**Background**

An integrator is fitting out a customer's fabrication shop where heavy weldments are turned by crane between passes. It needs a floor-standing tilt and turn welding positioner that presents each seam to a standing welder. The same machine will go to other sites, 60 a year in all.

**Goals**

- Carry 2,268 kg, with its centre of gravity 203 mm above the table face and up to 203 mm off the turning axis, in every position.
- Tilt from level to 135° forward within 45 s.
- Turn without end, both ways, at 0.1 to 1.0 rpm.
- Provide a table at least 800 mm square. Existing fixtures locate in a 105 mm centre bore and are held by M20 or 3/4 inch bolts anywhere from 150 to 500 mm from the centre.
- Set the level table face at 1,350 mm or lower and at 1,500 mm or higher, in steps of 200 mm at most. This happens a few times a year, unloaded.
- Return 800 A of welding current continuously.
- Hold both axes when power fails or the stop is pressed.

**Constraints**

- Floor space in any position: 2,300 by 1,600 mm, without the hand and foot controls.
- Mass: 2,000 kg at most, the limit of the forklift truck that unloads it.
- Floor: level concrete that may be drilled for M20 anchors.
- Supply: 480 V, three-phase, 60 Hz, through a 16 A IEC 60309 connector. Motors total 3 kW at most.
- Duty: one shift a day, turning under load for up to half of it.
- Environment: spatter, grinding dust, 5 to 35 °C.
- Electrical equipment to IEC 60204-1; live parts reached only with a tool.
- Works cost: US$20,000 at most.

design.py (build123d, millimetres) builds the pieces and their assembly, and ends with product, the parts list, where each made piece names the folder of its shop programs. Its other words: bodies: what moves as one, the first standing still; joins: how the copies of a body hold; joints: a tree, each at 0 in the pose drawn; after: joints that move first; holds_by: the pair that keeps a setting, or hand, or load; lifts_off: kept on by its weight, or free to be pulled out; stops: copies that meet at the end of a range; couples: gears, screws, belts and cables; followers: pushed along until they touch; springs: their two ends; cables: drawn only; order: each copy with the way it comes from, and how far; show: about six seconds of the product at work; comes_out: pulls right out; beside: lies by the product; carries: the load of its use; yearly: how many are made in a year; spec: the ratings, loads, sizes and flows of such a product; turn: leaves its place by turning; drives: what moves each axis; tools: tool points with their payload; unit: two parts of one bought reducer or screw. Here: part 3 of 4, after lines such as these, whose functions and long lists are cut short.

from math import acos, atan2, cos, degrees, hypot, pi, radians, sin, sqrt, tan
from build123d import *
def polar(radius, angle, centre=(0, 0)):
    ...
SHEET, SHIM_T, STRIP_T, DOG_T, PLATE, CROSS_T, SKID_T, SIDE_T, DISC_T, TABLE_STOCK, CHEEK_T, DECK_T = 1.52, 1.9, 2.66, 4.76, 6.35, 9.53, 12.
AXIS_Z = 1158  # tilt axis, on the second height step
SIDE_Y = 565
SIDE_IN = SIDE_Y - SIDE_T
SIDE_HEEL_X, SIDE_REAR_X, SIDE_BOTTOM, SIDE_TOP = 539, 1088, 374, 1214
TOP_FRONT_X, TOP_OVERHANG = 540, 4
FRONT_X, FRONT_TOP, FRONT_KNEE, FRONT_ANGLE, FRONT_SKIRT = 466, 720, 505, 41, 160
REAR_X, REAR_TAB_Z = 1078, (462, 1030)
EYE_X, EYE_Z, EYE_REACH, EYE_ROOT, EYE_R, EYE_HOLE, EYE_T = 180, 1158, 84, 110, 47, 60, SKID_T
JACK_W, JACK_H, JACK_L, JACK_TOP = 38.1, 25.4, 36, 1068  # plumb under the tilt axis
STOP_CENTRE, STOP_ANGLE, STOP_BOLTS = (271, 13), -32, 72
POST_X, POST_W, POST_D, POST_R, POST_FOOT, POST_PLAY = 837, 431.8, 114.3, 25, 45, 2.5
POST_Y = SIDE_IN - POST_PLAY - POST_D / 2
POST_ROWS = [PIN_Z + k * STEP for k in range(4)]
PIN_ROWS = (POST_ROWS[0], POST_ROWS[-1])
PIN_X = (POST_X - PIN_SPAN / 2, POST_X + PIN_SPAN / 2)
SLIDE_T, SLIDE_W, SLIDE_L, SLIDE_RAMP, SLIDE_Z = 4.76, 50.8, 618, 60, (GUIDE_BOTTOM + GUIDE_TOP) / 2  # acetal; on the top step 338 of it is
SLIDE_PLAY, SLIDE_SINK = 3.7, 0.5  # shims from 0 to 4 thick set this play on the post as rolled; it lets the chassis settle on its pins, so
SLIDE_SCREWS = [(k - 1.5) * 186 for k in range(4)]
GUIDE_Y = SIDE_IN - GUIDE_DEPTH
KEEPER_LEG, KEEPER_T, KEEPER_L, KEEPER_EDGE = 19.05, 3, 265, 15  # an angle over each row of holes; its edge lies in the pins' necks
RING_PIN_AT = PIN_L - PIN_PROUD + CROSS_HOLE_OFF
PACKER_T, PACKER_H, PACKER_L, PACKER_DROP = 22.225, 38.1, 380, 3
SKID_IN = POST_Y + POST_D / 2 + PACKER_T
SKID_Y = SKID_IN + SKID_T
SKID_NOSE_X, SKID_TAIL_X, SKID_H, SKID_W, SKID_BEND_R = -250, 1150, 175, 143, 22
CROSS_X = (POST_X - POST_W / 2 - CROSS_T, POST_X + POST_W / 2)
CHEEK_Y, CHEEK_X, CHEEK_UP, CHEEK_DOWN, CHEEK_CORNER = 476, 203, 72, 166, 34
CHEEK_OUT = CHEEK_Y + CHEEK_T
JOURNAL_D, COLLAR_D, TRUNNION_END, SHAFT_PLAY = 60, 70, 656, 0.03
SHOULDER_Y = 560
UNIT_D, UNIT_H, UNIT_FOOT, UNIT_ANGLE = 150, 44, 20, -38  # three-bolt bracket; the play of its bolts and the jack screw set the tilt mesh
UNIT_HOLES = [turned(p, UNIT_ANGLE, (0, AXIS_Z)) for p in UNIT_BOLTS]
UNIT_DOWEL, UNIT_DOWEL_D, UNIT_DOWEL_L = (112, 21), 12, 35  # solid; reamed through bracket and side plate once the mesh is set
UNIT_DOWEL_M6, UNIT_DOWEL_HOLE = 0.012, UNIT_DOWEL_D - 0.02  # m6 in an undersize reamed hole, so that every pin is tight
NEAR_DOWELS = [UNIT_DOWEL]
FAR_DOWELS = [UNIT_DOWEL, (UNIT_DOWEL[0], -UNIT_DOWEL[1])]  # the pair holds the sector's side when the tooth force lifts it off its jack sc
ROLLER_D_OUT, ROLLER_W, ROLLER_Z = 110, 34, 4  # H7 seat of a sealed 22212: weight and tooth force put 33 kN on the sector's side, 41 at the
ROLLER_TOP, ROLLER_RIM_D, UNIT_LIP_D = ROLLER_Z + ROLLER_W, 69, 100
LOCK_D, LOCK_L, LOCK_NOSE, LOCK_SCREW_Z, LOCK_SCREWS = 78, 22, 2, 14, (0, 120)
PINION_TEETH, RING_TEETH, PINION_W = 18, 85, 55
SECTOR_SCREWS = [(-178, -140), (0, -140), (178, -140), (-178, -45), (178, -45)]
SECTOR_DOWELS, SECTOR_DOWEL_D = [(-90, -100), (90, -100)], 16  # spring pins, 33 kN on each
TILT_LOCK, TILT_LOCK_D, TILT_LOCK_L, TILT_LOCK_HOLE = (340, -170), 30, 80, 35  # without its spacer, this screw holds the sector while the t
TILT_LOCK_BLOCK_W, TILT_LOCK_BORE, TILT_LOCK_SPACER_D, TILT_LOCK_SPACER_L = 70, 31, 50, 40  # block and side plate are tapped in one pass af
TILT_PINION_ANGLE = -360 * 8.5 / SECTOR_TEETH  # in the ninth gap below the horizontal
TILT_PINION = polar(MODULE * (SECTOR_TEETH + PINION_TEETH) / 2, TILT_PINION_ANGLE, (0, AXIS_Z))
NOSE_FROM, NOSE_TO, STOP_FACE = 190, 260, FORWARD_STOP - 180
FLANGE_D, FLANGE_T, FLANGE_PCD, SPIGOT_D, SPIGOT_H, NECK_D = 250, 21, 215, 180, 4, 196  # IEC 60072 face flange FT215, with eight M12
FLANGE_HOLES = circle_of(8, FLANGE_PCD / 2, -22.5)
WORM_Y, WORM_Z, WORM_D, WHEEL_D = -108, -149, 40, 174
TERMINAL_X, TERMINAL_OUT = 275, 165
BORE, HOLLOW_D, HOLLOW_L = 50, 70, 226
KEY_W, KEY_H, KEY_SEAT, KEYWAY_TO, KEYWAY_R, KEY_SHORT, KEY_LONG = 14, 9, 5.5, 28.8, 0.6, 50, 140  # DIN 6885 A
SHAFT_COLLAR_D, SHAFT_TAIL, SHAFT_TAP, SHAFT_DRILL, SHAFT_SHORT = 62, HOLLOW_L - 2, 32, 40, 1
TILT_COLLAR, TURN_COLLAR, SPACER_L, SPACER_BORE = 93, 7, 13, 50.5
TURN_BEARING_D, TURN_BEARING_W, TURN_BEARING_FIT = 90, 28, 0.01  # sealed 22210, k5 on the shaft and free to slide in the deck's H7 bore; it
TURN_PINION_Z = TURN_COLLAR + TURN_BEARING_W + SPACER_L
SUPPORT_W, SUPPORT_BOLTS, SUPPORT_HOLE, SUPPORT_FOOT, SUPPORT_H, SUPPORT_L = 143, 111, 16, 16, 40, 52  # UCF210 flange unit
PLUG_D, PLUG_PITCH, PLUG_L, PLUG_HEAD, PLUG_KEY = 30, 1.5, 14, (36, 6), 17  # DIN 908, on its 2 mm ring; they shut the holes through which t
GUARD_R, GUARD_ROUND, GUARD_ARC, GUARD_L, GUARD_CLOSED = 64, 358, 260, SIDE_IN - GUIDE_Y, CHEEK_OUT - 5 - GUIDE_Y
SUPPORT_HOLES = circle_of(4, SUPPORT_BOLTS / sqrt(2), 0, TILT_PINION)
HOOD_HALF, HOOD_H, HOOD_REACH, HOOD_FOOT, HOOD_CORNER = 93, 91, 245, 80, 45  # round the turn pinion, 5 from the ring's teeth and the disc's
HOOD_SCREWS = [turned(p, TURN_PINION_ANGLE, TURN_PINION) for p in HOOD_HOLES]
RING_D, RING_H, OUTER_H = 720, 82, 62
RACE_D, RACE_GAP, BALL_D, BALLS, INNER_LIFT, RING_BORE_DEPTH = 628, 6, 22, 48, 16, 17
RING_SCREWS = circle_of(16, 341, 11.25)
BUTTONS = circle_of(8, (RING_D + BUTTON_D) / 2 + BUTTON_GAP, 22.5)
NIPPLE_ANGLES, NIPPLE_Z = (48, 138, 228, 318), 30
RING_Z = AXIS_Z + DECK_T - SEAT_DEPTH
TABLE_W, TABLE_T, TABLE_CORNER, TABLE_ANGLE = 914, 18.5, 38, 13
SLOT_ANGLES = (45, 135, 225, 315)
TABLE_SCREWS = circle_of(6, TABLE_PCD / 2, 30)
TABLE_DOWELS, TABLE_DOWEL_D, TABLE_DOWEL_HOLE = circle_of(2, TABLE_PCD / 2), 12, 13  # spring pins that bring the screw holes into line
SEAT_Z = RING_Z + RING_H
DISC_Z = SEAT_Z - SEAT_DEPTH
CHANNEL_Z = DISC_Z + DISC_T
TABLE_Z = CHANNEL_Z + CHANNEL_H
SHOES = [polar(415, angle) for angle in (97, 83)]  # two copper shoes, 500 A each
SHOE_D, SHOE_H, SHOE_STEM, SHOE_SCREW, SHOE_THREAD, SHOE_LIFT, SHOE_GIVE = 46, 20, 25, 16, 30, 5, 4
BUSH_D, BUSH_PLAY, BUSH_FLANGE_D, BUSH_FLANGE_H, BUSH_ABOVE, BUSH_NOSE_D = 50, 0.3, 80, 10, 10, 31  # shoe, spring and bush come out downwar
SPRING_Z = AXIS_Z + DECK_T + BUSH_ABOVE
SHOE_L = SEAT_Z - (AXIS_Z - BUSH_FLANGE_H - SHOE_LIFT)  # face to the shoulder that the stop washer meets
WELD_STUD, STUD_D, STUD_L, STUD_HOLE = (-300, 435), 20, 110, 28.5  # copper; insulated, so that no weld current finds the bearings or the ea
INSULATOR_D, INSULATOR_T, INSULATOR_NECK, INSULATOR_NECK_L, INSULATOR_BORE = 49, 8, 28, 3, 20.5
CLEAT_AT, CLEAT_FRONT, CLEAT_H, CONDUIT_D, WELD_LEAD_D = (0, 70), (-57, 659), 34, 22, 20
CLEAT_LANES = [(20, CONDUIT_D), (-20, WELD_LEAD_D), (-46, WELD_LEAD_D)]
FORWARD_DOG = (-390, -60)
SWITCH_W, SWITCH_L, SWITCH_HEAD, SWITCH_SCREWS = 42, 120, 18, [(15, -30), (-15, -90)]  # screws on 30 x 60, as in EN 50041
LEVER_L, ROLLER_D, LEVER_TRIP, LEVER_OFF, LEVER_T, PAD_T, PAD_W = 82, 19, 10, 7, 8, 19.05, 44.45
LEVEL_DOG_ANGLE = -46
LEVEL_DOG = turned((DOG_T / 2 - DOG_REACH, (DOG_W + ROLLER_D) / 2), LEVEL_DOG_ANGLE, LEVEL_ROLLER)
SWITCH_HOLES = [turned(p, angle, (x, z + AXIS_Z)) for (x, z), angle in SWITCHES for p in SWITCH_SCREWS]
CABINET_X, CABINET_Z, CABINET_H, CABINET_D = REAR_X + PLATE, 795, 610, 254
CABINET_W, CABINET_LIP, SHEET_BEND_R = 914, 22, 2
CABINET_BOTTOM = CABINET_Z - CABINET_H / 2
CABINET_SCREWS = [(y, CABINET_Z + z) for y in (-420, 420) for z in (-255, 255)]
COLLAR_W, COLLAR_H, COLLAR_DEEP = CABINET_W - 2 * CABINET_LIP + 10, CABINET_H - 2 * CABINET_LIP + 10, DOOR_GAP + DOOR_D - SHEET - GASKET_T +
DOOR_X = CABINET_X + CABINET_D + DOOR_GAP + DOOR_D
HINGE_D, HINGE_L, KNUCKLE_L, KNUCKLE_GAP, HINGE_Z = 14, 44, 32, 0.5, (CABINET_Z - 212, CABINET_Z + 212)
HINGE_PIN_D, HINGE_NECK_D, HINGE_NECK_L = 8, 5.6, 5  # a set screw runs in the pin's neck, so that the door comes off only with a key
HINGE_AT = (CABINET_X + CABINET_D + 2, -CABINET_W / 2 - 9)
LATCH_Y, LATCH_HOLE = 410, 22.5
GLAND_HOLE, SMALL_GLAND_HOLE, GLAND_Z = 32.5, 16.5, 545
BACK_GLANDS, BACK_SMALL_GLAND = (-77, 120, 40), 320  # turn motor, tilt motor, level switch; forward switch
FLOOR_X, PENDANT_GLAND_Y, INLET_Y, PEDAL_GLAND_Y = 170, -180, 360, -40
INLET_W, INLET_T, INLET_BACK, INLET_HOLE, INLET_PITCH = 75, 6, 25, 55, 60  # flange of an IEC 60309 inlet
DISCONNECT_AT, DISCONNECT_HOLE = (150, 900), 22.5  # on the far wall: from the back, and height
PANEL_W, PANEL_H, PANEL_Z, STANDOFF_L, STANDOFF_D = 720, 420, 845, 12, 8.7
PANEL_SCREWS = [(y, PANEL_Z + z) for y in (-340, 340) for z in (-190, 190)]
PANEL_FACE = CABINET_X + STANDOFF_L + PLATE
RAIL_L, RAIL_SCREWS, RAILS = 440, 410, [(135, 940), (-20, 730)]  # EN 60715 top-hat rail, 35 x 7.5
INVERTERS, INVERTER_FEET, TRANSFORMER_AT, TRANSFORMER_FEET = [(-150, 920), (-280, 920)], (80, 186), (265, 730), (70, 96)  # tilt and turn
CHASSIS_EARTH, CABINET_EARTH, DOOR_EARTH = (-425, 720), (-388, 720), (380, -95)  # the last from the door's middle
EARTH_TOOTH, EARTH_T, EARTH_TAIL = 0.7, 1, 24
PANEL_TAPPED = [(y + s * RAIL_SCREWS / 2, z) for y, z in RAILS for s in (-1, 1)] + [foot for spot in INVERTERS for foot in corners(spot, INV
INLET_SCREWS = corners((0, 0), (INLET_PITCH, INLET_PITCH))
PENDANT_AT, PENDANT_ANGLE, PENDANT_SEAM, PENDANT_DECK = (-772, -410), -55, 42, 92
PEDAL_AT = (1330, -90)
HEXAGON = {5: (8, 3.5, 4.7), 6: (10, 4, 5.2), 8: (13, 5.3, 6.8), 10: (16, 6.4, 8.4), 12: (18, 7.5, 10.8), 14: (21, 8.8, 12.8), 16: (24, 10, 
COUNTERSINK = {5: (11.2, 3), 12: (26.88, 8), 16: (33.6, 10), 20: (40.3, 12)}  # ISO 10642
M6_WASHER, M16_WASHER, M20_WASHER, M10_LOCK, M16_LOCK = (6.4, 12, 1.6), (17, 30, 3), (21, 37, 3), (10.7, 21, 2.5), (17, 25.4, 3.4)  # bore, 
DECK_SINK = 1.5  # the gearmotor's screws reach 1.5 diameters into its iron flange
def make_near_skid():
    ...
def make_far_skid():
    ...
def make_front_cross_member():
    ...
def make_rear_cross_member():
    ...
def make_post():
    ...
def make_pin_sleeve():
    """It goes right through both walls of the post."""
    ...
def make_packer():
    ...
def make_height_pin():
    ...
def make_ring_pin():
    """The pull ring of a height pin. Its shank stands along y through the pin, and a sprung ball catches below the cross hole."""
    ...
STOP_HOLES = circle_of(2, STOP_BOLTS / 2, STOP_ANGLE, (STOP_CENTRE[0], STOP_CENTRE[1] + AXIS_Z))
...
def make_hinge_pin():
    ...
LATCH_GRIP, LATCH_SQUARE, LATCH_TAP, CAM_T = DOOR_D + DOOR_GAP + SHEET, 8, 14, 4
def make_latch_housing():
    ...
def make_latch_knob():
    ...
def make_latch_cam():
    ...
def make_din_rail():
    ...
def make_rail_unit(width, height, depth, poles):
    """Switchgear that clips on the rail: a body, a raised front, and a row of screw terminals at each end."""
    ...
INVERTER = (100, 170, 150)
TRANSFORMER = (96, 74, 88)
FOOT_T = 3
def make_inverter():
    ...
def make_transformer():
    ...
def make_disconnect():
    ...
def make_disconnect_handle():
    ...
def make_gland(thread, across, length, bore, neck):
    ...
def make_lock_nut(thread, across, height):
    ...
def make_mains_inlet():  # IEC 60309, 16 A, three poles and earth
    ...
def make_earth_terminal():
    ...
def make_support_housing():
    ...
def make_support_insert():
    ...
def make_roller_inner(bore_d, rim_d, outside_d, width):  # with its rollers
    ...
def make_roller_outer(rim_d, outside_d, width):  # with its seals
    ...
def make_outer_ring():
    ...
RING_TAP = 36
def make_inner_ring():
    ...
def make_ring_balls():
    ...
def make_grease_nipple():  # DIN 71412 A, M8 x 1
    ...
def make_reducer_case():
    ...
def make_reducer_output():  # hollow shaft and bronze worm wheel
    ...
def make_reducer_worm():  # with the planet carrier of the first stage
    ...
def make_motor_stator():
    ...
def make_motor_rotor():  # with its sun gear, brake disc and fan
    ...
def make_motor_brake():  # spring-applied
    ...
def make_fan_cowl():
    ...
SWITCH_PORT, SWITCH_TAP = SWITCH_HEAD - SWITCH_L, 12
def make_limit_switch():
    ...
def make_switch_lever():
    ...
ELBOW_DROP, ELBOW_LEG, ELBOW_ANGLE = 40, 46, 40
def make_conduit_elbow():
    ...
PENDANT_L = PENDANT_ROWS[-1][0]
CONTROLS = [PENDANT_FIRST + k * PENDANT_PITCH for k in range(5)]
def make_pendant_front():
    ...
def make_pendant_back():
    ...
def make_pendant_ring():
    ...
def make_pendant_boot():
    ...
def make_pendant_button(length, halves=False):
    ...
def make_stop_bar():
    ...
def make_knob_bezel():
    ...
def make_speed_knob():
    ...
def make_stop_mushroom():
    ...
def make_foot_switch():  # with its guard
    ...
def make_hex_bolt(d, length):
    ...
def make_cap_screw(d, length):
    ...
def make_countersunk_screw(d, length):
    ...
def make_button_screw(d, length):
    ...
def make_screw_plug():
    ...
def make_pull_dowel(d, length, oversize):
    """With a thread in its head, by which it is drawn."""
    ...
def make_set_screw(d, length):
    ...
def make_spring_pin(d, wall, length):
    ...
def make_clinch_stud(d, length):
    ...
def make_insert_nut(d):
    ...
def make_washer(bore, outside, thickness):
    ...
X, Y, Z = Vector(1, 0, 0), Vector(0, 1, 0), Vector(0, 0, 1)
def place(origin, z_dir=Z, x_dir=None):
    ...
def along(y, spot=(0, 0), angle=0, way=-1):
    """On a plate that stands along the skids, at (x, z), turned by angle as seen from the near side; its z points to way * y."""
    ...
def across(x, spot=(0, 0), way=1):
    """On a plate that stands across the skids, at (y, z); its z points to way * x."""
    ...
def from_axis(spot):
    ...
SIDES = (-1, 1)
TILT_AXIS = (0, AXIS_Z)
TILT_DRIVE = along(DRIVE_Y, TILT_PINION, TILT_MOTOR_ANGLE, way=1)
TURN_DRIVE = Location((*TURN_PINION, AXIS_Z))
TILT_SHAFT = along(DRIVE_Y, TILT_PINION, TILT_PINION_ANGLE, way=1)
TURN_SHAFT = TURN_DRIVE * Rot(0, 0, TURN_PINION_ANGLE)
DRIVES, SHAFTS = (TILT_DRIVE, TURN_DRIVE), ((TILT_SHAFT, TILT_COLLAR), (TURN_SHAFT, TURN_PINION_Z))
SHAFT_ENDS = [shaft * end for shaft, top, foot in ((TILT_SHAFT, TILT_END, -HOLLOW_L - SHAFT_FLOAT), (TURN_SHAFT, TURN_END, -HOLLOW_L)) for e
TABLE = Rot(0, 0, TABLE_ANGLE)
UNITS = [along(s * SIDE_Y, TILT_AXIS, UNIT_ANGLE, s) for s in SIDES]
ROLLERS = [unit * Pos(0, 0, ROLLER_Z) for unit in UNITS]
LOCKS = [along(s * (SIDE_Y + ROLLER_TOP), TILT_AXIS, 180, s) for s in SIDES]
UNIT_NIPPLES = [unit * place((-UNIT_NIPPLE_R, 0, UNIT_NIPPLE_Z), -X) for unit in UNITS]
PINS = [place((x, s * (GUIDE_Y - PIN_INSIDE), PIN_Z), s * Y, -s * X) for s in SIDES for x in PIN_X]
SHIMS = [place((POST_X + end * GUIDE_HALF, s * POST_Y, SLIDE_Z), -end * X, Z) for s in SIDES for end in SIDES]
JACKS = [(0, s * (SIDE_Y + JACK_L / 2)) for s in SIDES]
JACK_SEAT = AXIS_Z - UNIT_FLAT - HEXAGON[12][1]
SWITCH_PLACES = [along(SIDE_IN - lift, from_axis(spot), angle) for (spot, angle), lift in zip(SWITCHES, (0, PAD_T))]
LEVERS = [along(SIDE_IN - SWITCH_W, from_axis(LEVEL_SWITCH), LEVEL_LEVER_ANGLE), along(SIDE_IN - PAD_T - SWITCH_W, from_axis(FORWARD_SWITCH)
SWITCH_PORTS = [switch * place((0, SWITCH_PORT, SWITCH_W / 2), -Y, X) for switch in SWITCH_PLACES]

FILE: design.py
DOGS = [along(CHEEK_OUT, from_axis(FORWARD_DOG), 180), along(CHEEK_OUT, from_axis(LEVEL_DOG), LEVEL_DOG_ANGLE)]
SHOE_WASHER_Z = SEAT_Z - SHOE_L
SHOE_LUGS = [place((*shoe, SHOE_WASHER_Z - M16_WASHER[2]), -Z, -Y) for shoe in SHOES]
BUSH_FIXINGS = [place((x, y, AXIS_Z - BUSH_FLANGE_H), -Z, X) for x, y in DECK_TAPPED[1:]]
STUD_SIDES = [place((REAR_X, *WELD_STUD), -X, Y), across(CABINET_X, WELD_STUD)]
STUD_NUT_H, STUD_NUT_AT = HEXAGON[STUD_D][2], INSULATOR_T + M20_WASHER[2]
STUD_LUGS = [STUD_SIDES[0] * Pos(0, 0, STUD_NUT_AT + STUD_NUT_H + LUG_T) * Rot(flip, 0, 0) for flip in (0, 180)]  # back to back
CLEATS = [place((*CLEAT_AT, AXIS_Z), -Z, -Y), place((FRONT_X + PLATE, *CLEAT_FRONT), X, Z)]
DOOR = across(DOOR_X, (0, CABINET_Z), -1)
EARTHS = [across(CABINET_X, CABINET_EARTH), DOOR * Pos(*DOOR_EARTH, 0), across(CABINET_X, CHASSIS_EARTH)]  # on spots masked from the paint
EARTH_STACK = SHEET + EARTH_TOOTH + EARTH_T
LATCH = DOOR * Pos(-LATCH_Y, 0, 0)
GLANDS = [across(CABINET_X, (y, GLAND_Z), -1) for y in BACK_GLANDS] + [place((CABINET_X + FLOOR_X, PENDANT_GLAND_Y, CABINET_BOTTOM), -Z, X)]
INLET = place((CABINET_X + FLOOR_X, INLET_Y, CABINET_BOTTOM), -Z, X)
SMALL_GLANDS = [across(CABINET_X, (BACK_SMALL_GLAND, GLAND_Z), -1), place((CABINET_X + FLOOR_X, PEDAL_GLAND_Y, CABINET_BOTTOM), -Z, X)]
DISCONNECT = place((CABINET_X + DISCONNECT_AT[0], CABINET_W / 2, DISCONNECT_AT[1]), Y, -X)
PENDANT = Location((*PENDANT_AT, 0), (0, 0, PENDANT_ANGLE))
# Switchgear: rail, place along it, width, height, depth, poles
SWITCHGEAR = {"Breaker": (0, 278, 45, 90, 78, 3), "Main contactor": (0, 200, 45, 78, 86, 3), "Stop relay": (0, 100, 45, 100, 110, 4), "Brake contactor": (0, 0, 45, 78, 86, 3),
              "Turn brake contactor": (0, 50, 45, 78, 86, 3), "Power terminals": (1, 80, 130, 52, 44, 16), "Control terminals": (1, -65, 150, 48, 40, 24), "Earth terminals": (1, -170, 48, 52, 44, 6)}


def on_rail(name):
    rail, y, *sizes = SWITCHGEAR[name]
    return across(PANEL_FACE, (y, RAILS[rail][1])) * make_rail_unit(*sizes)


def copies(piece, places):
    return [spot * piece for spot in places]


if __name__ == "__main__":
    assembly = Compound(children=[
        Location((0, -SKID_Y, 0)) * make_near_skid(),  # Near skid-1
        Location((0, SKID_Y, 0)) * make_far_skid(),  # Far skid-1
        across(CROSS_X[0]) * make_front_cross_member(),  # Front cross member-1
        across(CROSS_X[1]) * make_rear_cross_member(),  # Rear cross member-1
        *copies(make_post(), [Location((POST_X, s * POST_Y, 0)) for s in SIDES]),  # Post
        *copies(make_pin_sleeve(), [along(s * POST_Y, (x, z)) for s in SIDES for x in PIN_X for z in POST_ROWS]),  # Pin sleeve
        *copies(make_packer(), [Location((POST_X, s * (SKID_IN - PACKER_T / 2), SKID_H - PACKER_DROP - PACKER_H / 2)) for s in SIDES]),  # Packer
        *copies(make_height_pin(), PINS),  # Height pin
        *copies(make_ring_pin(), [pin * Pos(0, 0, RING_PIN_AT) for pin in PINS]),  # Ring pin

        along(-SIDE_IN) * make_near_side_plate(),  # Near side plate-1
        along(SIDE_IN, angle=180, way=1) * make_far_side_plate(),  # Far side plate-1
        across(FRONT_X) * make_front_plate(),  # Front plate-1
        across(REAR_X) * make_rear_plate(),  # Rear plate-1
        Location(((TOP_FRONT_X + SIDE_REAR_X) / 2, 0, SIDE_TOP)) * make_top_plate(),  # Top plate-1
        *copies(make_post_guide(), [place((POST_X, s * GUIDE_Y, 0), s * Y, -s * X) for s in SIDES]),  # Post guide
        *copies(make_pin_keeper(), [place((POST_X, s * (GUIDE_Y - KEEPER_LEG), z + KEEPER_EDGE + KEEPER_LEG), -Z, -s * X) for s in SIDES for z in PIN_ROWS]),  # Pin keeper
        *copies(make_pad_shim(), SHIMS),  # Pad shim
        *copies(make_guide_pad(), [shim * place((0, 0, SHIM_T), X, Z) for shim in SHIMS]),  # Guide pad
        *copies(make_countersunk_screw(5, 16), [shim * Pos(x, 0, SHIM_T + SLIDE_T - SLIDE_SINK) for shim in SHIMS for x in SLIDE_SCREWS]),  # Pad screw
        along(GUIDE_Y) * make_drive_plate(),  # Drive plate-1

        Location((TILT_PINION[0], GUIDE_Y, TILT_PINION[1]), (0, GUARD_ROUND / 2 - 90 - TILT_PINION_ANGLE, 0)) * Pos(0, 0, -GUARD_R - PLATE) * make_pinion_guard(),  # Pinion guard-1
        *copies(make_front_eye(), [across(EYE_X - s * EYE_T / 2, (s * SIDE_Y, EYE_Z), s) for s in SIDES]),  # Front eye
        *copies(make_jack_block(), [Location((x, y, JACK_TOP)) for x, y in JACKS]),  # Jack block
        *copies(make_hex_bolt(12, 30), [Location((x, y, JACK_SEAT)) for x, y in JACKS]),  # Jack screw
        *copies(make_lock_nut(12, HEXAGON[12][0], 6), [Location((x, y, JACK_TOP)) for x, y in JACKS]),  # Jam nut
        along(-SIDE_IN, from_axis(STOP_CENTRE), STOP_FACE) * make_stop_block(),  # Stop block-1
        *copies(make_hex_bolt(12, 35), [along(-SIDE_Y, spot) for spot in STOP_HOLES]),  # Stop bolt
        UNITS[0] * make_near_bearing_housing(),  # Near bearing housing-1
        UNITS[1] * make_far_bearing_housing(),  # Far bearing housing-1
        *copies(make_roller_inner(JOURNAL_D, ROLLER_RIM_D, ROLLER_D_OUT, ROLLER_W), ROLLERS),  # Trunnion bearing inner
        *copies(make_roller_outer(ROLLER_RIM_D, ROLLER_D_OUT, ROLLER_W), ROLLERS),  # Trunnion bearing outer
        *copies(make_grease_nipple(), UNIT_NIPPLES),  # Bearing nipple
        *copies(make_trunnion_spacer(), [along(s * SHOULDER_Y, TILT_AXIS, way=s) for s in SIDES]),  # Trunnion spacer
        *copies(make_lock_collar(), LOCKS),  # Lock collar
        *copies(make_set_screw(8, 10), [lock * place((*polar((JOURNAL_D - SHAFT_PLAY) / 2 + 10, a), LOCK_SCREW_Z), (*polar(1, a), 0)) for lock in LOCKS for a in LOCK_SCREWS]),  # Set screw
        *copies(make_hex_bolt(14, 35), [along(s * (SIDE_Y + UNIT_FOOT), spot, way=s) for s in SIDES for spot in UNIT_HOLES]),  # Bearing bolt
        *copies(make_pull_dowel(UNIT_DOWEL_D, UNIT_DOWEL_L, UNIT_DOWEL_M6), [unit * Pos(*spot, UNIT_FOOT) for unit, dowels in zip(UNITS, (NEAR_DOWELS, FAR_DOWELS)) for spot in dowels]),  # Bearing dowel
        *copies(make_screw_plug(), [along(SIDE_Y, spot, way=1) for spot in DRIVE_HOLES]),  # Screw plug
        along(SIDE_Y, from_axis(TILT_LOCK), way=1) * make_tilt_lock_block(),  # Tilt lock block-1
        along(SIDE_Y + TABLE_STOCK, from_axis(TILT_LOCK), way=1) * make_tilt_lock_spacer(),  # Tilt lock spacer-1
        along(SIDE_Y + TABLE_STOCK + TILT_LOCK_SPACER_L, from_axis(TILT_LOCK), way=1) * make_hex_bolt(TILT_LOCK_D, TILT_LOCK_L),  # Tilt lock screw-1
        *copies(make_hex_bolt(14, 30), [along(SIDE_Y + SUPPORT_FOOT, spot, way=1) for spot in SUPPORT_HOLES]),  # Support bolt
        along(SIDE_Y, TILT_PINION, way=1) * make_support_housing(),  # Support bearing housing-1
        along(SIDE_Y, TILT_PINION, way=1) * make_support_insert(),  # Support bearing insert-1

        *copies(make_reducer_case(), DRIVES),  # Reducer case
        *copies(make_reducer_output(), [TILT_SHAFT, TURN_SHAFT]),  # Reducer output
        *copies(make_reducer_worm(), DRIVES),  # Reducer worm
        *copies(make_motor_stator(), DRIVES),  # Motor stator
        *copies(make_motor_rotor(), DRIVES),  # Motor rotor
        *copies(make_motor_brake(), DRIVES),  # Motor brake
        *copies(make_fan_cowl(), DRIVES),  # Fan cowl
        *copies(make_countersunk_screw(12, 35), [along(GUIDE_Y, spot, way=1) for spot in DRIVE_HOLES]),  # Tilt drive screw
        *copies(make_countersunk_screw(12, 55), [Location((x, y, AXIS_Z + DECK_T - DECK_SINK)) for x, y in GEARMOTOR_HOLES]),  # Turn drive screw
        TILT_SHAFT * make_tilt_shaft(),  # Tilt shaft-1
        TURN_SHAFT * make_turn_shaft(),  # Turn shaft-1
        TURN_SHAFT * Pos(0, 0, TURN_COLLAR) * make_roller_inner(BORE, SHAFT_COLLAR_D, TURN_BEARING_D, TURN_BEARING_W),  # Turn bearing inner-1
        TURN_SHAFT * Pos(0, 0, TURN_COLLAR) * make_roller_outer(SHAFT_COLLAR_D, TURN_BEARING_D, TURN_BEARING_W),  # Turn bearing outer-1
        *copies(make_pinion(), [shaft * Pos(0, 0, at) for shaft, at in SHAFTS]),  # Pinion
        *copies(make_key(KEY_LONG), [shaft * Location(key_plane(*keyseats(at)[0][:2])) for shaft, at in SHAFTS]),  # Reducer key
        *copies(make_key(KEY_SHORT), [shaft * Location(key_plane(side, middle)) for shaft, at in SHAFTS for side, middle, _ in keyseats(at)[1:]]),  # Pinion key
        *copies(make_shaft_spacer(), [TILT_SHAFT * Pos(0, 0, TILT_COLLAR + PINION_W), TURN_SHAFT * Pos(0, 0, TURN_PINION_Z - SPACER_L)]),  # Shaft spacer
        *copies(make_end_washer(), SHAFT_ENDS),  # End washer
        *copies(make_washer(*M16_LOCK), [end * Pos(0, 0, CROSS_T) for end in SHAFT_ENDS]),  # Shaft lock washer
        *copies(make_hex_bolt(16, 35), [end * Pos(0, 0, CROSS_T + M16_LOCK[2]) for end in SHAFT_ENDS]),  # Shaft bolt
        TURN_SHAFT * Pos(0, 0, DECK_T + HOOD_H) * Rot(180, 0, 0) * make_pinion_hood(),  # Pinion hood-1
        *copies(make_cap_screw(6, 10), [Location((x, y, AXIS_Z + DECK_T + SHEET)) for x, y in HOOD_SCREWS]),  # Hood screw

        Location((0, 0, AXIS_Z)) * make_deck(),  # Deck-1
        along(-CHEEK_Y, TILT_AXIS) * make_near_cheek(),  # Near cheek-1
        along(CHEEK_OUT, TILT_AXIS) * make_far_cheek(),  # Far cheek-1
        *copies(make_trunnion(), [along(s * CHEEK_OUT, TILT_AXIS, way=s) for s in SIDES]),  # Trunnion
        *copies(make_ring_button(), [Location((x, y, AXIS_Z + DECK_T)) for x, y in BUTTONS]),  # Ring button
        along(CHEEK_OUT + CHEEK_T, TILT_AXIS) * make_sector(),  # Sector-1
        *copies(make_countersunk_screw(16, 55), [along(CHEEK_OUT + CHEEK_T, from_axis(spot), way=1) for spot in SECTOR_SCREWS]),  # Sector screw
        *copies(make_spring_pin(SECTOR_DOWEL_D, 3, 60), [along(CHEEK_OUT + CHEEK_T, from_axis(spot)) for spot in SECTOR_DOWELS]),  # Sector dowel
        DOGS[0] * make_forward_dog(),  # Forward dog-1
        DOGS[1] * make_level_dog(),  # Level dog-1
        *copies(make_washer(*M10_LOCK), [dog * Pos(0, 0, DOG_T) for dog in DOGS]),  # Dog washer
        *copies(make_button_screw(10, 25), [dog * Pos(0, 0, DOG_T + M10_LOCK[2]) for dog in DOGS]),  # Dog bolt
        *copies(make_limit_switch(), SWITCH_PLACES),  # Limit switch
        *copies(make_switch_lever(), LEVERS),  # Switch lever
        SWITCH_PLACES[1] * Pos(0, 0, -PAD_T) * make_switch_pad(),  # Switch pad-1
        *copies(make_cap_screw(5, 25), [along(SIDE_Y, spot, way=1) for spot in SWITCH_HOLES[:2]]),  # Level switch screw
        *copies(make_cap_screw(5, 45), [along(SIDE_Y, spot, way=1) for spot in SWITCH_HOLES[2:]]),  # Forward switch screw
        SWITCH_PORTS[0] * make_conduit_elbow(),  # Conduit elbow-1

        Location((0, 0, RING_Z)) * make_outer_ring(),  # Outer ring-1
        Location((0, 0, RING_Z)) * make_ring_balls(),  # Ring balls-1
        Location((0, 0, RING_Z)) * TABLE * make_inner_ring(),  # Inner ring-1
        *copies(make_grease_nipple(), [place((*polar(RING_D / 2, a), RING_Z + NIPPLE_Z), (*polar(1, a), 0)) for a in NIPPLE_ANGLES]),  # Grease nipple
        *copies(make_cap_screw(16, 70), [Location((x, y, RING_Z + OUTER_H - RING_BORE_DEPTH)) for x, y in RING_SCREWS]),  # Ring screw
        Location((0, 0, DISC_Z)) * TABLE * make_table_disc(),  # Table disc-1
        *copies(make_table_channel(), [Location((0, 0, CHANNEL_Z), (0, 0, TABLE_ANGLE + angle)) for angle in SLOT_ANGLES]),  # Table channel
        Location((0, 0, TABLE_Z)) * TABLE * make_table_plate(),  # Table plate-1
        *copies(make_countersunk_screw(20, 50), [TABLE * Pos(x, y, CHANNEL_Z) for x, y in TABLE_SCREWS]),  # Table screw
        *copies(make_spring_pin(TABLE_DOWEL_D, 2.5, 30), [TABLE * Pos(x, y, SEAT_Z - 15) for x, y in TABLE_DOWELS]),  # Table dowel

        *copies(make_weld_shoe(), [Location((*shoe, SEAT_Z)) for shoe in SHOES]),  # Weld shoe
        *copies(make_shoe_bush(), [Location((*shoe, AXIS_Z)) for shoe in SHOES]),  # Shoe bush
        *copies(make_washer(*M6_WASHER), BUSH_FIXINGS),  # Bush washer
        *copies(make_cap_screw(6, 20), [spot * Pos(0, 0, M6_WASHER[2]) for spot in BUSH_FIXINGS]),  # Bush screw
        *copies(make_shoe_spring(), [Location((*shoe, SPRING_Z)) for shoe in SHOES]),  # Shoe spring
        *copies(make_cable_lug(SHOE_SCREW), SHOE_LUGS),  # Cable lug
        *copies(make_washer(*M16_WASHER), [lug * Pos(0, 0, -M16_WASHER[2]) for lug in SHOE_LUGS]),  # Shoe washer
        *copies(make_lock_nut(SHOE_SCREW, HEXAGON[SHOE_SCREW][0], LUG_NUT_H), [lug * Pos(0, 0, LUG_T) for lug in SHOE_LUGS]),  # Lug nut
        *copies(make_cable_lug(STUD_D), STUD_LUGS),  # Stud lug
        STUD_LUGS[0] * Pos(0, 0, LUG_T) * make_hex_bolt(STUD_D, STUD_L),  # Weld stud-1
        *copies(make_stud_insulator(), STUD_SIDES),  # Stud insulator
        *copies(make_washer(*M20_WASHER), [side * Pos(0, 0, INSULATOR_T) for side in STUD_SIDES]),  # Stud washer
        *copies(make_lock_nut(STUD_D, HEXAGON[STUD_D][0], STUD_NUT_H), [side * Pos(0, 0, STUD_NUT_AT) for side in STUD_SIDES + [STUD_SIDES[1] * Pos(0, 0, STUD_NUT_H)]]),  # Stud nut
        *copies(make_cable_cleat(), CLEATS),  # Cable cleat
        *copies(make_cap_screw(6, 40), [cleat * Pos(0, 0, CLEAT_H) for cleat in CLEATS]),  # Cleat screw

        across(CABINET_X) * make_cabinet_wrap(),  # Cabinet wrap-1
        place((CABINET_X, 0, CABINET_BOTTOM + CABINET_H), -Z, Y) * make_cabinet_top(),  # Cabinet top-1
        place((CABINET_X, 0, CABINET_BOTTOM), Z, -Y) * make_cabinet_floor(),  # Cabinet floor-1
        *copies(make_door_collar(), [place((CABINET_X + CABINET_D + COLLAR_DEEP / 2, s * COLLAR_W / 2, CABINET_Z), -s * Y, Z) for s in SIDES]),  # Door collar
        *copies(make_washer(*M6_WASHER), [across(CABINET_X + SHEET, spot) for spot in CABINET_SCREWS]),  # Cabinet washer
        *copies(make_cap_screw(6, 10), [across(CABINET_X + SHEET + M6_WASHER[2], spot) for spot in CABINET_SCREWS]),  # Cabinet screw
        DOOR * make_cabinet_door(),  # Cabinet door-1
        DOOR * Pos(0, 0, SHEET) * make_door_gasket(),  # Door gasket-1
        *copies(make_hinge_middle(), [Location((*HINGE_AT, z)) for z in HINGE_Z]),  # Hinge middle
        *copies(make_hinge_knuckle(), [Location((*HINGE_AT, z + lift)) for z in HINGE_Z for lift in (HINGE_L / 2, -HINGE_L / 2 - KNUCKLE_GAP - KNUCKLE_L)]),  # Hinge knuckle
        *copies(make_hinge_pin(), [Location((*HINGE_AT, z)) for z in HINGE_Z]),  # Hinge pin
        *copies(make_set_screw(4, 4), [place((HINGE_AT[0], HINGE_AT[1] - HINGE_NECK_D / 2 - 4, z), -Y) for z in HINGE_Z]),  # Hinge screw
        LATCH * make_latch_housing(),  # Latch housing-1
        LATCH * make_latch_knob(),  # Latch knob-1
        LATCH * Pos(0, 0, LATCH_GRIP) * make_latch_cam(),  # Latch cam-1
        LATCH * Pos(0, 0, LATCH_GRIP + CAM_T) * make_cap_screw(6, 10),  # Cam screw-1
        LATCH * Pos(0, 0, SHEET) * make_lock_nut(22, 27, 5),  # Latch nut-1
        *copies(make_washer(6, STANDOFF_D, STANDOFF_L), [across(CABINET_X, spot) for spot in PANEL_SCREWS]),  # Standoff
        across(CABINET_X + STANDOFF_L) * make_mounting_panel(),  # Mounting panel-1
        *copies(make_cap_screw(6, 16), [across(PANEL_FACE, spot) for spot in PANEL_SCREWS]),  # Panel screw
        *copies(make_din_rail(), [across(PANEL_FACE, spot) for spot in RAILS]),  # Rail
        *copies(make_inverter(), [across(PANEL_FACE, spot) for spot in INVERTERS]),  # Inverter
        across(PANEL_FACE, TRANSFORMER_AT) * make_transformer(),  # Transformer-1
        *copies(make_cap_screw(4, 8), [across(PANEL_FACE + 1, spot) for spot in PANEL_TAPPED[:4]]),  # Rail screw
        *copies(make_cap_screw(4, 10), [across(PANEL_FACE + FOOT_T, spot) for spot in PANEL_TAPPED[4:]]),  # Gear screw
        *copies(make_clinch_stud(6, 12), EARTHS[:2]),  # Earth stud
        *copies(make_washer(M6_WASHER[0], 11, EARTH_TOOTH), [spot * Pos(0, 0, SHEET) for spot in EARTHS]),  # Toothed washer
        *copies(make_earth_terminal(), [spot * Pos(0, 0, SHEET + EARTH_TOOTH) for spot in EARTHS]),  # Earth terminal
        *copies(make_insert_nut(6), [spot * Pos(0, 0, EARTH_STACK) for spot in EARTHS[:2]]),  # Earth nut
        EARTHS[2] * Pos(0, 0, EARTH_STACK) * make_cap_screw(6, 10),  # Earth screw-1
        on_rail("Breaker"),  # Breaker-1
        on_rail("Main contactor"),  # Main contactor-1
        on_rail("Brake contactor"),  # Brake contactor-1
        on_rail("Turn brake contactor"),  # Turn brake contactor-1
        on_rail("Stop relay"),  # Stop relay-1
        on_rail("Power terminals"),  # Power terminals-1
        on_rail("Control terminals"),  # Control terminals-1
        on_rail("Earth terminals"),  # Earth terminals-1
        DISCONNECT * make_disconnect(),  # Disconnect-1
        DISCONNECT * make_disconnect_handle(),  # Disconnect handle-1
        INLET * make_mains_inlet(),  # Mains inlet-1
        *copies(make_cap_screw(5, 16), [INLET * Pos(x, y, INLET_T) for x, y in INLET_SCREWS]),  # Inlet screw
        *copies(make_insert_nut(5), [INLET * Pos(x, y, -SHEET) * Rot(180, 0, 0) for x, y in INLET_SCREWS]),  # Inlet nut
        *copies(make_gland(32, 38, 40, CONDUIT_D, 12), GLANDS),  # Gland
        *copies(make_lock_nut(32, 38, 6), [spot * Pos(0, 0, -SHEET - 6) for spot in GLANDS]),  # Gland nut
        *copies(make_gland(16, 19, 25, 8, 8), SMALL_GLANDS + SWITCH_PORTS[1:]),  # Small gland
        *copies(make_lock_nut(16, 20, 5), [spot * Pos(0, 0, -SHEET - 5) for spot in SMALL_GLANDS]),  # Small gland nut

        PENDANT * make_pendant_front(),  # Pendant front-1
        PENDANT * make_pendant_back(),  # Pendant back-1
        PENDANT * Pos(PENDANT_L + 24, -16.3, PENDANT_SEAM - 7) * make_pendant_ring(),  # Pendant ring-1
        PENDANT * make_pendant_boot(),  # Pendant boot-1
        *copies(make_pendant_button(62, halves=True), [PENDANT * Pos(x, 0, PENDANT_DECK) for x in CONTROLS[:2]]),  # Double button
        PENDANT * Pos(CONTROLS[1], 0, PENDANT_DECK + 16) * make_stop_bar(),  # Stop bar-1
        PENDANT * Pos(CONTROLS[2], 0, PENDANT_DECK) * make_pendant_button(42),  # Reset button-1
        PENDANT * Pos(CONTROLS[3], 0, PENDANT_DECK) * make_knob_bezel(),  # Knob bezel-1
        PENDANT * Pos(CONTROLS[3], 0, PENDANT_DECK + 16) * make_speed_knob(),  # Speed knob-1
        PENDANT * Pos(CONTROLS[4], 0, PENDANT_DECK + 10) * make_stop_mushroom(),  # Stop mushroom-1
        Location((*PEDAL_AT, 0)) * make_foot_switch(),  # Foot switch-1
    ])


# ======== The product

def named(piece, *numbers):
    return [f"{piece}-{n}" for n in numbers]


def all_of(piece, count):
    return named(piece, *range(1, count + 1))


def point(spot, x=0, y=0, z=0):
    return list((spot * Pos(x, y, z)).position)


def heading(spot, x=0, y=0, z=1):
    return list(Vector(point(spot, x, y, z)) - spot.position)


def made(piece, material, finish, **more):
    return {piece: {"folder": piece.lower().replace(" ", "_"), "material": material, "finish": finish, **more}}


def bought(piece, name, finish=None, grams=None, material=None, **more):
    given = {"finish": finish, "grams": grams, "material": material, **more}
    return {piece: {"bought": name, **{key: value for key, value in given.items() if value}}}


def thread(d, pitch, start, end, male=False):
    return {"male": male, "d": d, "pitch": pitch, "from": list(start), "to": list(end)}


def countersunk(piece, d, pitch, length):
    return bought(piece, f"countersunk socket screw M{d}x{length}, ISO 10642, class 10.9, with locking patch", "zinc steel", material="alloy steel 42CrMo4",
                  threads=[thread(d, pitch, (0, 0, (d - COUNTERSINK[d][0]) / 2), (0, 0, -length), True)])


GREY, DARK_GREY, BLACK, YELLOW = "#b0aca4 paint", "#7d7970 paint", "#1b1a18 paint", "#e3d410 plastic"
S235, S355, DC01, CRMO = "mild steel S235", "structural steel S355", "steel DC01", "alloy steel 42CrMo4"
GEARMOTOR = "worm gearmotor, reducer 320:1 with planetary first stage, 1,400 N m, 50 mm hollow shaft, flange FT215, 460 V 1.5 kW brake motor"
SLEWING_RING = "four-point ball slewing ring bearing 720 x 82, 85 internal teeth of module 6, sealed"
TRUNNION_BEARING = "sealed spherical roller bearing 22212 (BS2-2212-2RS), 60 x 110 x 34, 166 kN static"
FLANGE_UNIT, TURN_BEARING = "flange ball bearing unit UCF210, 50 mm", "sealed spherical roller bearing 22210, 50 x 90 x 28, 108 kN static"
LIMIT_SWITCH, PENDANT_STATION = "roller lever limit switch, two normally closed contacts that open in turn, 24 V 6 A", "five-way pendant control station 24 V with emergency stop and 10 k potentiometer"
HINGE, LATCH_UNIT, MAIN_SWITCH = "weld-on hinge 14 x 108, three knuckles, with a loose necked pin", "sealed quarter-turn cam latch with slotted knob", "disconnect switch, three poles, 600 V 25 A"
BRAKE_CONTACTOR = "contactor, three poles, 480 V 9 A, coil 24 V, with a rail clip"

pieces = {
    **made("Near skid", S355, GREY), **made("Far skid", S355, GREY), **made("Front cross member", S235, GREY), **made("Rear cross member", S235, GREY),
    **made("Post", S355, GREY), **made("Pin sleeve", S355, GREY), **made("Packer", S235, GREY), **made("Height pin", CRMO, "zinc steel"),
    **made("Near side plate", S235, GREY), **made("Far side plate", S235, GREY), **made("Front plate", S235, GREY), **made("Rear plate", S235, GREY), **made("Top plate", S235, GREY),
    **made("Post guide", S355, GREY), **made("Guide pad", "acetal (POM)", "black plastic"), **made("Drive plate", S355, GREY), **made("Front eye", S355, GREY), **made("Jack block", S355, GREY),
    **made("Pinion guard", S355, GREY), **made("Stop block", S355, GREY), **made("Switch pad", S235, GREY),
    **made("Tilt lock block", S355, GREY), **made("Tilt lock spacer", S235, "zinc steel"),
    **bought("Tilt lock screw", "hexagon screw M30x80, ISO 4017, class 10.9, with locking patch", "zinc steel", material=CRMO, threads=[thread(TILT_LOCK_D, 3.5, (0, 0, 0), (0, 0, -TILT_LOCK_L), True)]),
    **made("Tilt shaft", CRMO, "steel"), **made("Turn shaft", CRMO, "steel"), **made("Pinion", "case-hardening steel 16MnCr5", "steel"), **made("Shaft spacer", S235, "blackened steel"), **made("End washer", S235, "zinc steel"),
    **made("Deck", S355, GREY), **made("Near cheek", S355, GREY), **made("Far cheek", S355, GREY), **made("Trunnion", S355, GREY), **made("Ring button", "free-cutting steel 11SMnPb30", DARK_GREY),
    **made("Near bearing housing", "ductile iron", GREY), **made("Far bearing housing", "ductile iron", GREY), **made("Trunnion spacer", S235, "blackened steel"), **made("Lock collar", S235, GREY),
    **made("Sector", "steel C45", DARK_GREY), **made("Forward dog", S235, DARK_GREY), **made("Level dog", S235, DARK_GREY),
    **made("Table disc", S235, DARK_GREY), **made("Table channel", S235, GREY), **made("Table plate", S355, "#e0e1e1 steel"),
    **made("Weld shoe", "copper", "copper", threads=[thread(SHOE_SCREW, 2, (0, 0, RELIEF_Z), (0, 0, SHOE_END), True)]),
    **made("Shoe bush", "phenolic laminate", "brown plastic"), **made("Shoe spring", "stainless steel 304", "stainless steel"),
    **made("Stud insulator", "phenolic laminate", "brown plastic"),
    **made("Cabinet wrap", DC01, GREY), **made("Cabinet top", DC01, GREY), **made("Cabinet floor", DC01, GREY), **made("Door collar", DC01, GREY),
    **made("Cabinet door", DC01, GREY), **made("Mounting panel", "aluminium 6061-T6", "aluminium"), **made("Pinion hood", DC01, DARK_GREY),
    **made("Pad shim", "aluminium 5052-H32", "aluminium"), **made("Pin keeper", S235, GREY),

    **bought("Reducer case", GEARMOTOR, BLACK, 26000, "cast iron", threads=[thread(12, 1.75, (x, y, 0), (x, y, -FLANGE_T)) for x, y in FLANGE_HOLES]),
    **bought("Reducer output", GEARMOTOR, "steel", 7500, "steel C45"), **bought("Reducer worm", GEARMOTOR, "steel", 3000, "case-hardening steel 16MnCr5"),
    **bought("Motor stator", GEARMOTOR, BLACK, 11000, "aluminium A380"), **bought("Motor rotor", GEARMOTOR, "steel", 5000, "steel C45"),
    **bought("Motor brake", GEARMOTOR, "blackened steel", 3000, "steel C45"), **bought("Fan cowl", GEARMOTOR, BLACK, 700, DC01),
    **bought("Outer ring", SLEWING_RING, "polished steel", 39000, CRMO, threads=[thread(8, 1, (*polar(RING_D / 2, a), NIPPLE_Z), (*polar(RING_D / 2 - 10, a), NIPPLE_Z)) for a in NIPPLE_ANGLES]),
    **bought("Inner ring", SLEWING_RING, "steel", 48000, CRMO, threads=[thread(20, 2.5, (x, y, RING_H), (x, y, RING_H - RING_TAP)) for x, y in TABLE_SCREWS]),
    **bought("Ring balls", SLEWING_RING, "polished steel", 2200, "bearing steel 100Cr6"),
    **bought("Grease nipple", "grease nipple DIN 71412 A M8x1", "brass", 5, "brass C360", threads=[thread(8, 1, (0, 0, 0), (0, 0, -6), True)]),
    **bought("Bearing nipple", "grease nipple DIN 71412 A M8x1", GREY, 5, S235, threads=[thread(8, 1, (0, 0, 0), (0, 0, -6), True)]),
    **bought("Trunnion bearing inner", TRUNNION_BEARING, "steel", 820, "bearing steel 100Cr6"), **bought("Trunnion bearing outer", TRUNNION_BEARING, GREY, 480, "bearing steel 100Cr6"),
    **bought("Screw plug", "screw plug DIN 908 M30x1.5 with its sealing ring and a locking patch", GREY, material=S235, threads=[thread(PLUG_D, PLUG_PITCH, (0, 0, 0), (0, 0, -PLUG_L), True)]),
    **bought("Support bearing housing", FLANGE_UNIT, GREY, 1800, "cast iron"), **bought("Support bearing insert", FLANGE_UNIT, "steel", 700, "bearing steel 100Cr6"),
    **bought("Turn bearing inner", TURN_BEARING, "steel", 430, "bearing steel 100Cr6"), **bought("Turn bearing outer", TURN_BEARING, "steel", 270, "bearing steel 100Cr6"),
    **bought("Reducer key", "parallel key DIN 6885 A 14x9x140", "steel", 135, "steel C45"), **bought("Pinion key", "parallel key DIN 6885 A 14x9x50", "steel", 46, "steel C45"),
    **bought("Ring pin", "ball detent pin 1/4 inch x 40 with pull ring", "zinc steel", 45, "steel C45"), **bought("Pad screw", "ISO10642 M5x16 with locking patch"),
    **bought("Limit switch", LIMIT_SWITCH, DARK_GREY, 450, "zinc",
             threads=[thread(16, 1.5, (0, SWITCH_PORT, SWITCH_W / 2), (0, SWITCH_PORT + 11, SWITCH_W / 2)), *[thread(5, 0.8, (x, y, 0), (x, y, SWITCH_TAP)) for x, y in SWITCH_SCREWS]]),
    **bought("Switch lever", LIMIT_SWITCH, "zinc steel", 60, "zinc"),
    **bought("Conduit elbow", "liquid-tight conduit connector M16, 45 degrees", "zinc steel", 130, "zinc", threads=[thread(16, 1.5, (0, 0, 0), (0, 0, -8), True)]),
    **bought("Cable lug", "tubular cable lug 120 mm2, M16", "copper", 110, "copper"), **bought("Stud lug", "tubular cable lug 120 mm2, M20", "copper", 110, "copper"),
    **bought("Cable cleat", "triple cable cleat for 20 to 22 mm", "black plastic", 60, "PA6"),

    **bought("Door gasket", "self-adhesive EPDM sponge seal 16 x 5", "black rubber", 35, "foam"),
    **bought("Hinge middle", HINGE, "blackened steel", 70, S235, threads=[thread(4, 0.7, (0, -HINGE_D / 2, 0), (0, -HINGE_PIN_D / 2, 0))]),
    **bought("Hinge knuckle", HINGE, GREY, 45, S235), **bought("Hinge pin", HINGE, "zinc steel", 45, S235), **bought("Hinge screw", "ISO4026 M4x4 with locking patch"),
    **bought("Latch housing", LATCH_UNIT, "chrome", 50, "zinc", threads=[thread(22, 1.5, (0, 0, 0), (0, 0, 16), True)]),
    **bought("Latch knob", LATCH_UNIT, "chrome", 50, "zinc", threads=[thread(6, 1, (0, 0, LATCH_GRIP + CAM_T - 0.5), (0, 0, LATCH_GRIP + CAM_T - LATCH_TAP))]),
    **bought("Latch cam", "flat cam 36 mm with 8 mm square hole", "zinc steel", 24, DC01), **bought("Cam screw", "ISO4762 M6x10 with locking patch"),
    **bought("Latch nut", "lock nut M22x1.5", "zinc steel", 9, S235, threads=[thread(22, 1.5, (0, 0, 0), (0, 0, 5))]),
    **bought("Rail", "top-hat rail EN 60715 35 x 7.5 x 440", "zinc steel", 150, DC01),
    **bought("Inverter", "vector variable-frequency drive 480 V 1.5 kW 4.2 A with torque limit, motor protection, brake output and its own 24 V DC and 10 V control supplies", "dark grey plastic", 1600, "PC-ABS V0"),
    **bought("Transformer", "control transformer 480 V to 24 V 150 VA, fused", "dark grey paint", 2600, "electrical steel M400-50A"),
    **bought("Earth terminal", "earth ring terminal M6", "brass", material="brass C260"), **bought("Toothed washer", "toothed lock washer DIN 6798 A M6", "zinc steel", material="spring steel"),
    **bought("Breaker", "circuit breaker, three poles, 480 V 15 A, with a rail clip", "light grey plastic", 350, "PA6-GF30 V0"),
    **bought("Main contactor", "contactor, three poles, 480 V 25 A, coil 24 V, with a rail clip", "light grey plastic", 370, "PA6-GF30 V0"),
    **bought("Brake contactor", BRAKE_CONTACTOR, "light grey plastic", 320, "PA6-GF30 V0"), **bought("Turn brake contactor", BRAKE_CONTACTOR, "light grey plastic", 320, "PA6-GF30 V0"),
    **bought("Stop relay", "emergency stop relay 24 V with manual reset, with a rail clip", "yellow plastic", 250, "PA6-GF30 V0"),
    **bought("Power terminals", "terminal blocks 16 x 6 mm2 600 V, each with a rail clip", "grey plastic", 230, "PA6 V0"),
    **bought("Control terminals", "terminal blocks 24 x 2.5 mm2, each with a rail clip", "blue plastic", 190, "PA6 V0"),
    **bought("Earth terminals", "earth terminal blocks 6 x 6 mm2, each with a rail clip that earths the rail", "green plastic", 130, "PA6 V0"),
    **bought("Disconnect", MAIN_SWITCH, "dark grey plastic", 180, "PA6-GF30 V0", threads=[thread(22, 1, (0, 0, -SHEET), (0, 0, -SHEET - 14))]),
    **bought("Disconnect handle", MAIN_SWITCH, "red plastic", 50, "PA6 V0", threads=[thread(22, 1, (0, 0, 0), (0, 0, -12), True)]),
    **bought("Mains inlet", "flanged appliance inlet IEC 60309 with its gasket, 480 V 16 A, three poles and earth", "red plastic", 140, "PA6 V0"),
    **bought("Gland", "cable gland M32x1.5", "black plastic", 35, "PA6", threads=[thread(32, 1.5, (0, 0, 0), (0, 0, -12), True)]),
    **bought("Gland nut", "lock nut M32x1.5", "nickel", 16, "brass C360", threads=[thread(32, 1.5, (0, 0, 0), (0, 0, 6))]),
    **bought("Small gland", "cable gland M16x1.5", "black plastic", 9, "PA6", threads=[thread(16, 1.5, (0, 0, 0), (0, 0, -8), True)]),
    **bought("Small gland nut", "lock nut M16x1.5", "nickel", 5, "brass C360", threads=[thread(16, 1.5, (0, 0, 0), (0, 0, 5))]),
    **bought("Pendant front", PENDANT_STATION, YELLOW, 520, "PP"), **bought("Pendant back", PENDANT_STATION, YELLOW, 260, "PP"), **bought("Pendant boot", PENDANT_STATION, "black rubber", 90, "rubber"),
    **bought("Double button", PENDANT_STATION, "black plastic", 40, "PA6"), **bought("Stop bar", PENDANT_STATION, "red plastic", 4, "PA6"), **bought("Reset button", PENDANT_STATION, "black plastic", 30, "PA6"),
    **bought("Knob bezel", PENDANT_STATION, "chrome", 30, "zinc"), **bought("Speed knob", PENDANT_STATION, "black plastic", 10, "PA6"), **bought("Stop mushroom", PENDANT_STATION, "#e2502a plastic", 45, "PA6"),
    **bought("Pendant ring", PENDANT_STATION, "zinc steel", 4, "spring steel"), **bought("Foot switch", "guarded foot switch 24 V 6 A", "orange paint", 1400, "aluminium A380"),
    **countersunk("Tilt drive screw", 12, 1.75, 35), **countersunk("Turn drive screw", 12, 1.75, 55), **countersunk("Sector screw", 16, 2, 55), **countersunk("Table screw", 20, 2.5, 50),
    **bought("Jack screw", "ISO4017 M12x30 10.9", GREY), **bought("Jam nut", "ISO4035 M12", GREY), **bought("Ring screw", "ISO4762 M16x70 10.9"), **bought("Set screw", "ISO4026 M8x10 with locking patch", GREY),
    **bought("Stop bolt", "ISO4017 M12x35 10.9 with locking patch", GREY), **bought("Bearing bolt", "ISO4017 M14x35 10.9 with locking patch", GREY), **bought("Support bolt", "ISO4017 M14x30 10.9 with locking patch", GREY),
    **bought("Hood screw", "ISO4762 M6x10 with locking patch"), **bought("Shaft bolt", "ISO4017 M16x35"), **bought("Shaft lock washer", "wedge-lock washer pair M16", "zinc steel", material="spring steel"),
    **bought("Dog bolt", "ISO7380 M10x25", "zinc steel"), **bought("Dog washer", "wide wedge-lock washer pair M10", "zinc steel", material="spring steel"),
    **bought("Sector dowel", "slotted spring pin ISO 8752 16 x 60", "blackened steel", material="spring steel"), **bought("Table dowel", "slotted spring pin ISO 8752 12 x 30", "blackened steel", material="spring steel"),
    **bought("Bearing dowel", "hardened dowel pin with internal thread ISO 8735 12 m6 x 35", GREY, material="bearing steel 100Cr6"),
    **bought("Level switch screw", "ISO4762 M5x25 with locking patch"), **bought("Forward switch screw", "ISO4762 M5x45 with locking patch"), **bought("Cleat screw", "ISO4762 M6x40 with locking patch"),
    **bought("Shoe washer", "ISO7089 M16", "copper", material="copper"), **bought("Bush screw", "ISO4762 M6x20 with locking patch"), **bought("Bush washer", "ISO7089 M6"),
    **bought("Lug nut", "all-metal lock nut ISO 7042 M16", "zinc steel", material="bolt steel 23MnB4", threads=[thread(SHOE_SCREW, 2, (0, 0, 0), (0, 0, LUG_NUT_H))]),
    **bought("Weld stud", "ISO4017 M20x110", "copper", material="copper"), **bought("Stud nut", "ISO4032 M20", "copper", material="copper"), **bought("Stud washer", "ISO7089 M20", "copper", material="copper"),
    **bought("Cabinet screw", "ISO4762 M6x10 with locking patch"), **bought("Cabinet washer", "ISO7089 M6"), **bought("Standoff", "STANDOFF M6x12"), **bought("Panel screw", "ISO4762 M6x16"),
    **bought("Rail screw", "ISO4762 M4x8"), **bought("Gear screw", "ISO4762 M4x10"), **bought("Inlet screw", "ISO4762 M5x16"), **bought("Inlet nut", "ISO7040 M5"),
    **bought("Earth stud", "STUD M6x12"), **bought("Earth nut", "ISO7040 M6"), **bought("Earth screw", "ISO4762 M6x10"),
}

# Electrics
#   480 V, three phases, 15 A: inlet, disconnect, breaker, main contactor; from there to the two inverters, on which the order of the phases has no effect, and on two phases to the two brake contactors.
#   24 V AC, 6 A: transformer behind the breaker; it feeds the coils, the stop relay, the pendant's stop and reset buttons, and the limit switches' second contacts.
#   24 V DC, 0.1 A, and 10 V, 10 mA: each inverter's own; they feed the tilt and turn buttons, the limit switches' first contacts, the foot switch and the potentiometer, on cores and terminals of their own.
#   Tilt motor, 2.9 A: inverter 1 at one speed, power terminals, 8 x 2.5 mm2 in conduit.
#   Tilt brake, 0.3 A: two of those cores feed its rectifier from two poles of the brake contactor, and two lead its DC side through the third; inverter 1 closes it once the motor has torque; the table stands 0.4 degrees after it drops.
#   Turn motor, 2.9 A: inverter 2, power terminals, torsion cable 6 x 2.5 mm2 along the tilt axis.
#   Turn brake, 0.3 A: two of those cores feed its rectifier from the turn brake contactor, which inverter 2's brake output closes.
#   Torque limit, locked in both inverters: 115 % of the motor's rating, and 150 % under 3 Hz, where the worm passes only 0.38; the reducer gives 1,500 N m either way. A jam trips the inverter and drops the brake.
#   Limit switches: four cores each to the control terminals. The first contact opens inverter 1's run input of its own direction; the second, 1 degree on, opens the stop relay's loop, and is bridged at the terminals to drive off.
#   Pendant: 14 x 1 mm2, 6 m; tilt buttons to inverter 1, turn buttons and potentiometer to inverter 2, stop and reset to the stop relay, which drops the main contactor and both brake contactors.
#   Foot switch: a dry contact to inverter 2's run input, 5 m.
#   Earth: inlet to the earth terminals, which earth rail and panel; from there one wire each to chassis, cabinet, door and both inverters, and a core to each motor.
#   Heat: about 140 W at most leave through the shut cabinet's 1.9 m2 of sheet, 13 K above the room.
#   Weld return, 800 A without a pause and 1,000 A at 60 % duty: disc, two copper shoes with a 120 mm2 lead each, insulated M20 copper stud on the rear plate; the welder's leads go between the stud's two outer nuts.

def cable(d, finish, *runs):
    """Runs of (body, point, point, ...); a point may bring its direction along as (point, direction)."""
    return {"d": d, "finish": finish, "through": [[body, *map(list, p)] if len(p) == 2 else [body, list(p)] for body, *points in runs for p in points]}


def terminal(name, end, shift=0):
    """Where a wire enters switchgear: end is 1 at the top and -1 at the bottom."""
    rail, y, _, height, depth, _ = SWITCHGEAR[name]
    return Vector(PANEL_FACE + 0.45 * depth, y + shift, RAILS[rail][1] + end * height / 2)


def wire(d, finish, start, leaves, end, enters, *between):
    return cable(d, finish, ("chassis", (start, leaves), *between, (end, enters)))


def bridge(d, finish, start, end, way, height=45):
    """An arch between two terminals that face the same way."""
    crown = (start + end) / 2
    return wire(d, finish, start, way * Z, end, -way * Z, ((crown.X, crown.Y, way * max(way * start.Z, way * end.Z) + way * height), (end - start).normalized()))


CONDUIT, CORD, PHASES, CONTROL, EARTH = "#7c7a72 rubber", "#34373a rubber", "black plastic", "red plastic", "green plastic"
TURN_BOX, TILT_BOX = (point(drive, TERMINAL_X, WORM_Y + TERMINAL_OUT, WORM_Z) for drive in (TURN_DRIVE, TILT_DRIVE))
CLEAT_Z, CLEAT_X = AXIS_Z - CLEAT_H / 2, FRONT_X + PLATE + CLEAT_H / 2
MOTOR_LANE, REAR_LANE, FRONT_LANE = ([middle + lane for middle in (CLEAT_AT[0], CLEAT_FRONT[0])] for lane, _ in CLEAT_LANES)
ELBOW_WAY = (sin(radians(ELBOW_ANGLE)), 0, cos(radians(ELBOW_ANGLE)))
ELBOW_END = point(SWITCH_PORTS[0], ELBOW_LEG * ELBOW_WAY[0], 0, ELBOW_DROP + ELBOW_LEG * ELBOW_WAY[2])
INSIDE = CABINET_X + 14
COIL_AT, COIL_R, COIL_TURNS = (1330, 190), 150, 3  # the pendant's spare cable
COIL = [(*polar(COIL_R, 90 * k, COIL_AT), CONDUIT_D / 2 + 6.5 * (4 * COIL_TURNS + 2 - k)) for k in range(4 * COIL_TURNS + 3)]
PEDAL_COIL_R, PEDAL_COIL_TURNS = 100, 6  # the foot switch's spare cord lies inside it
PEDAL_COIL = [(*polar(PEDAL_COIL_R, -90 * k, COIL_AT), 4 + 2.25 * (4 * PEDAL_COIL_TURNS - k)) for k in range(4 * PEDAL_COIL_TURNS + 1)]
TILT_IN, TILT_OUT, TURN_IN, TURN_OUT = (Vector(PANEL_FACE + 95, y, z + s * INVERTER[1] / 2) for y, z in INVERTERS for s in (1, -1))
TRANSFORMER_TOP, TRANSFORMER_BOTTOM = (Vector(PANEL_FACE + TRANSFORMER[2] + 8, TRANSFORMER_AT[0], TRANSFORMER_AT[1] + s * 15) for s in (1, -1))
CABINET_TAIL, DOOR_TAIL, CHASSIS_TAIL = (Vector(point(spot, 0, -EARTH_TAIL, SHEET + EARTH_TOOTH + 3.2)) for spot in EARTHS)


def loop(lane, *arch):
    """It leaves the cradle along the tilt axis, so that tilting only twists it (68 degrees each way in 0.9 m), and arches to the front plate through the wedge that the deck never sweeps."""
    on_axis, on_plate = lane
    return (("cradle", ((on_axis, CLEAT_AT[1] - 16, CLEAT_Z), Y), ((on_axis, CLEAT_AT[1] + 16, CLEAT_Z), Y)),
            ("chassis", *arch, ((CLEAT_X, on_plate, CLEAT_FRONT[1] + 20), -Z), ((CLEAT_X, on_plate, CLEAT_FRONT[1] - 18), -Z)))


def into_back(y):
    return ((CABINET_X - 50, y, GLAND_Z), X), ((INSIDE, y, GLAND_Z), X)


def riser(d, finish, y, end):
    """The cores of a conduit, from its gland up to their terminals."""
    return wire(d, finish, (INSIDE, y, GLAND_Z), X, end, Z, ((PANEL_FACE + 40, y, GLAND_Z + 45), Z))


cables = [
    cable(CONDUIT_D, CONDUIT, ("cradle", (TURN_BOX, Y), (138, -51, 1027), (88, -25, 1078), (38, 1, 1124)), *loop(MOTOR_LANE, (110, 198, 1144), (280, 145, 1070), (427, 81, 930), (490, 1, 795)), ("chassis", (518, -43, 572), (612, -61, 526), *into_back(BACK_GLANDS[0]))),
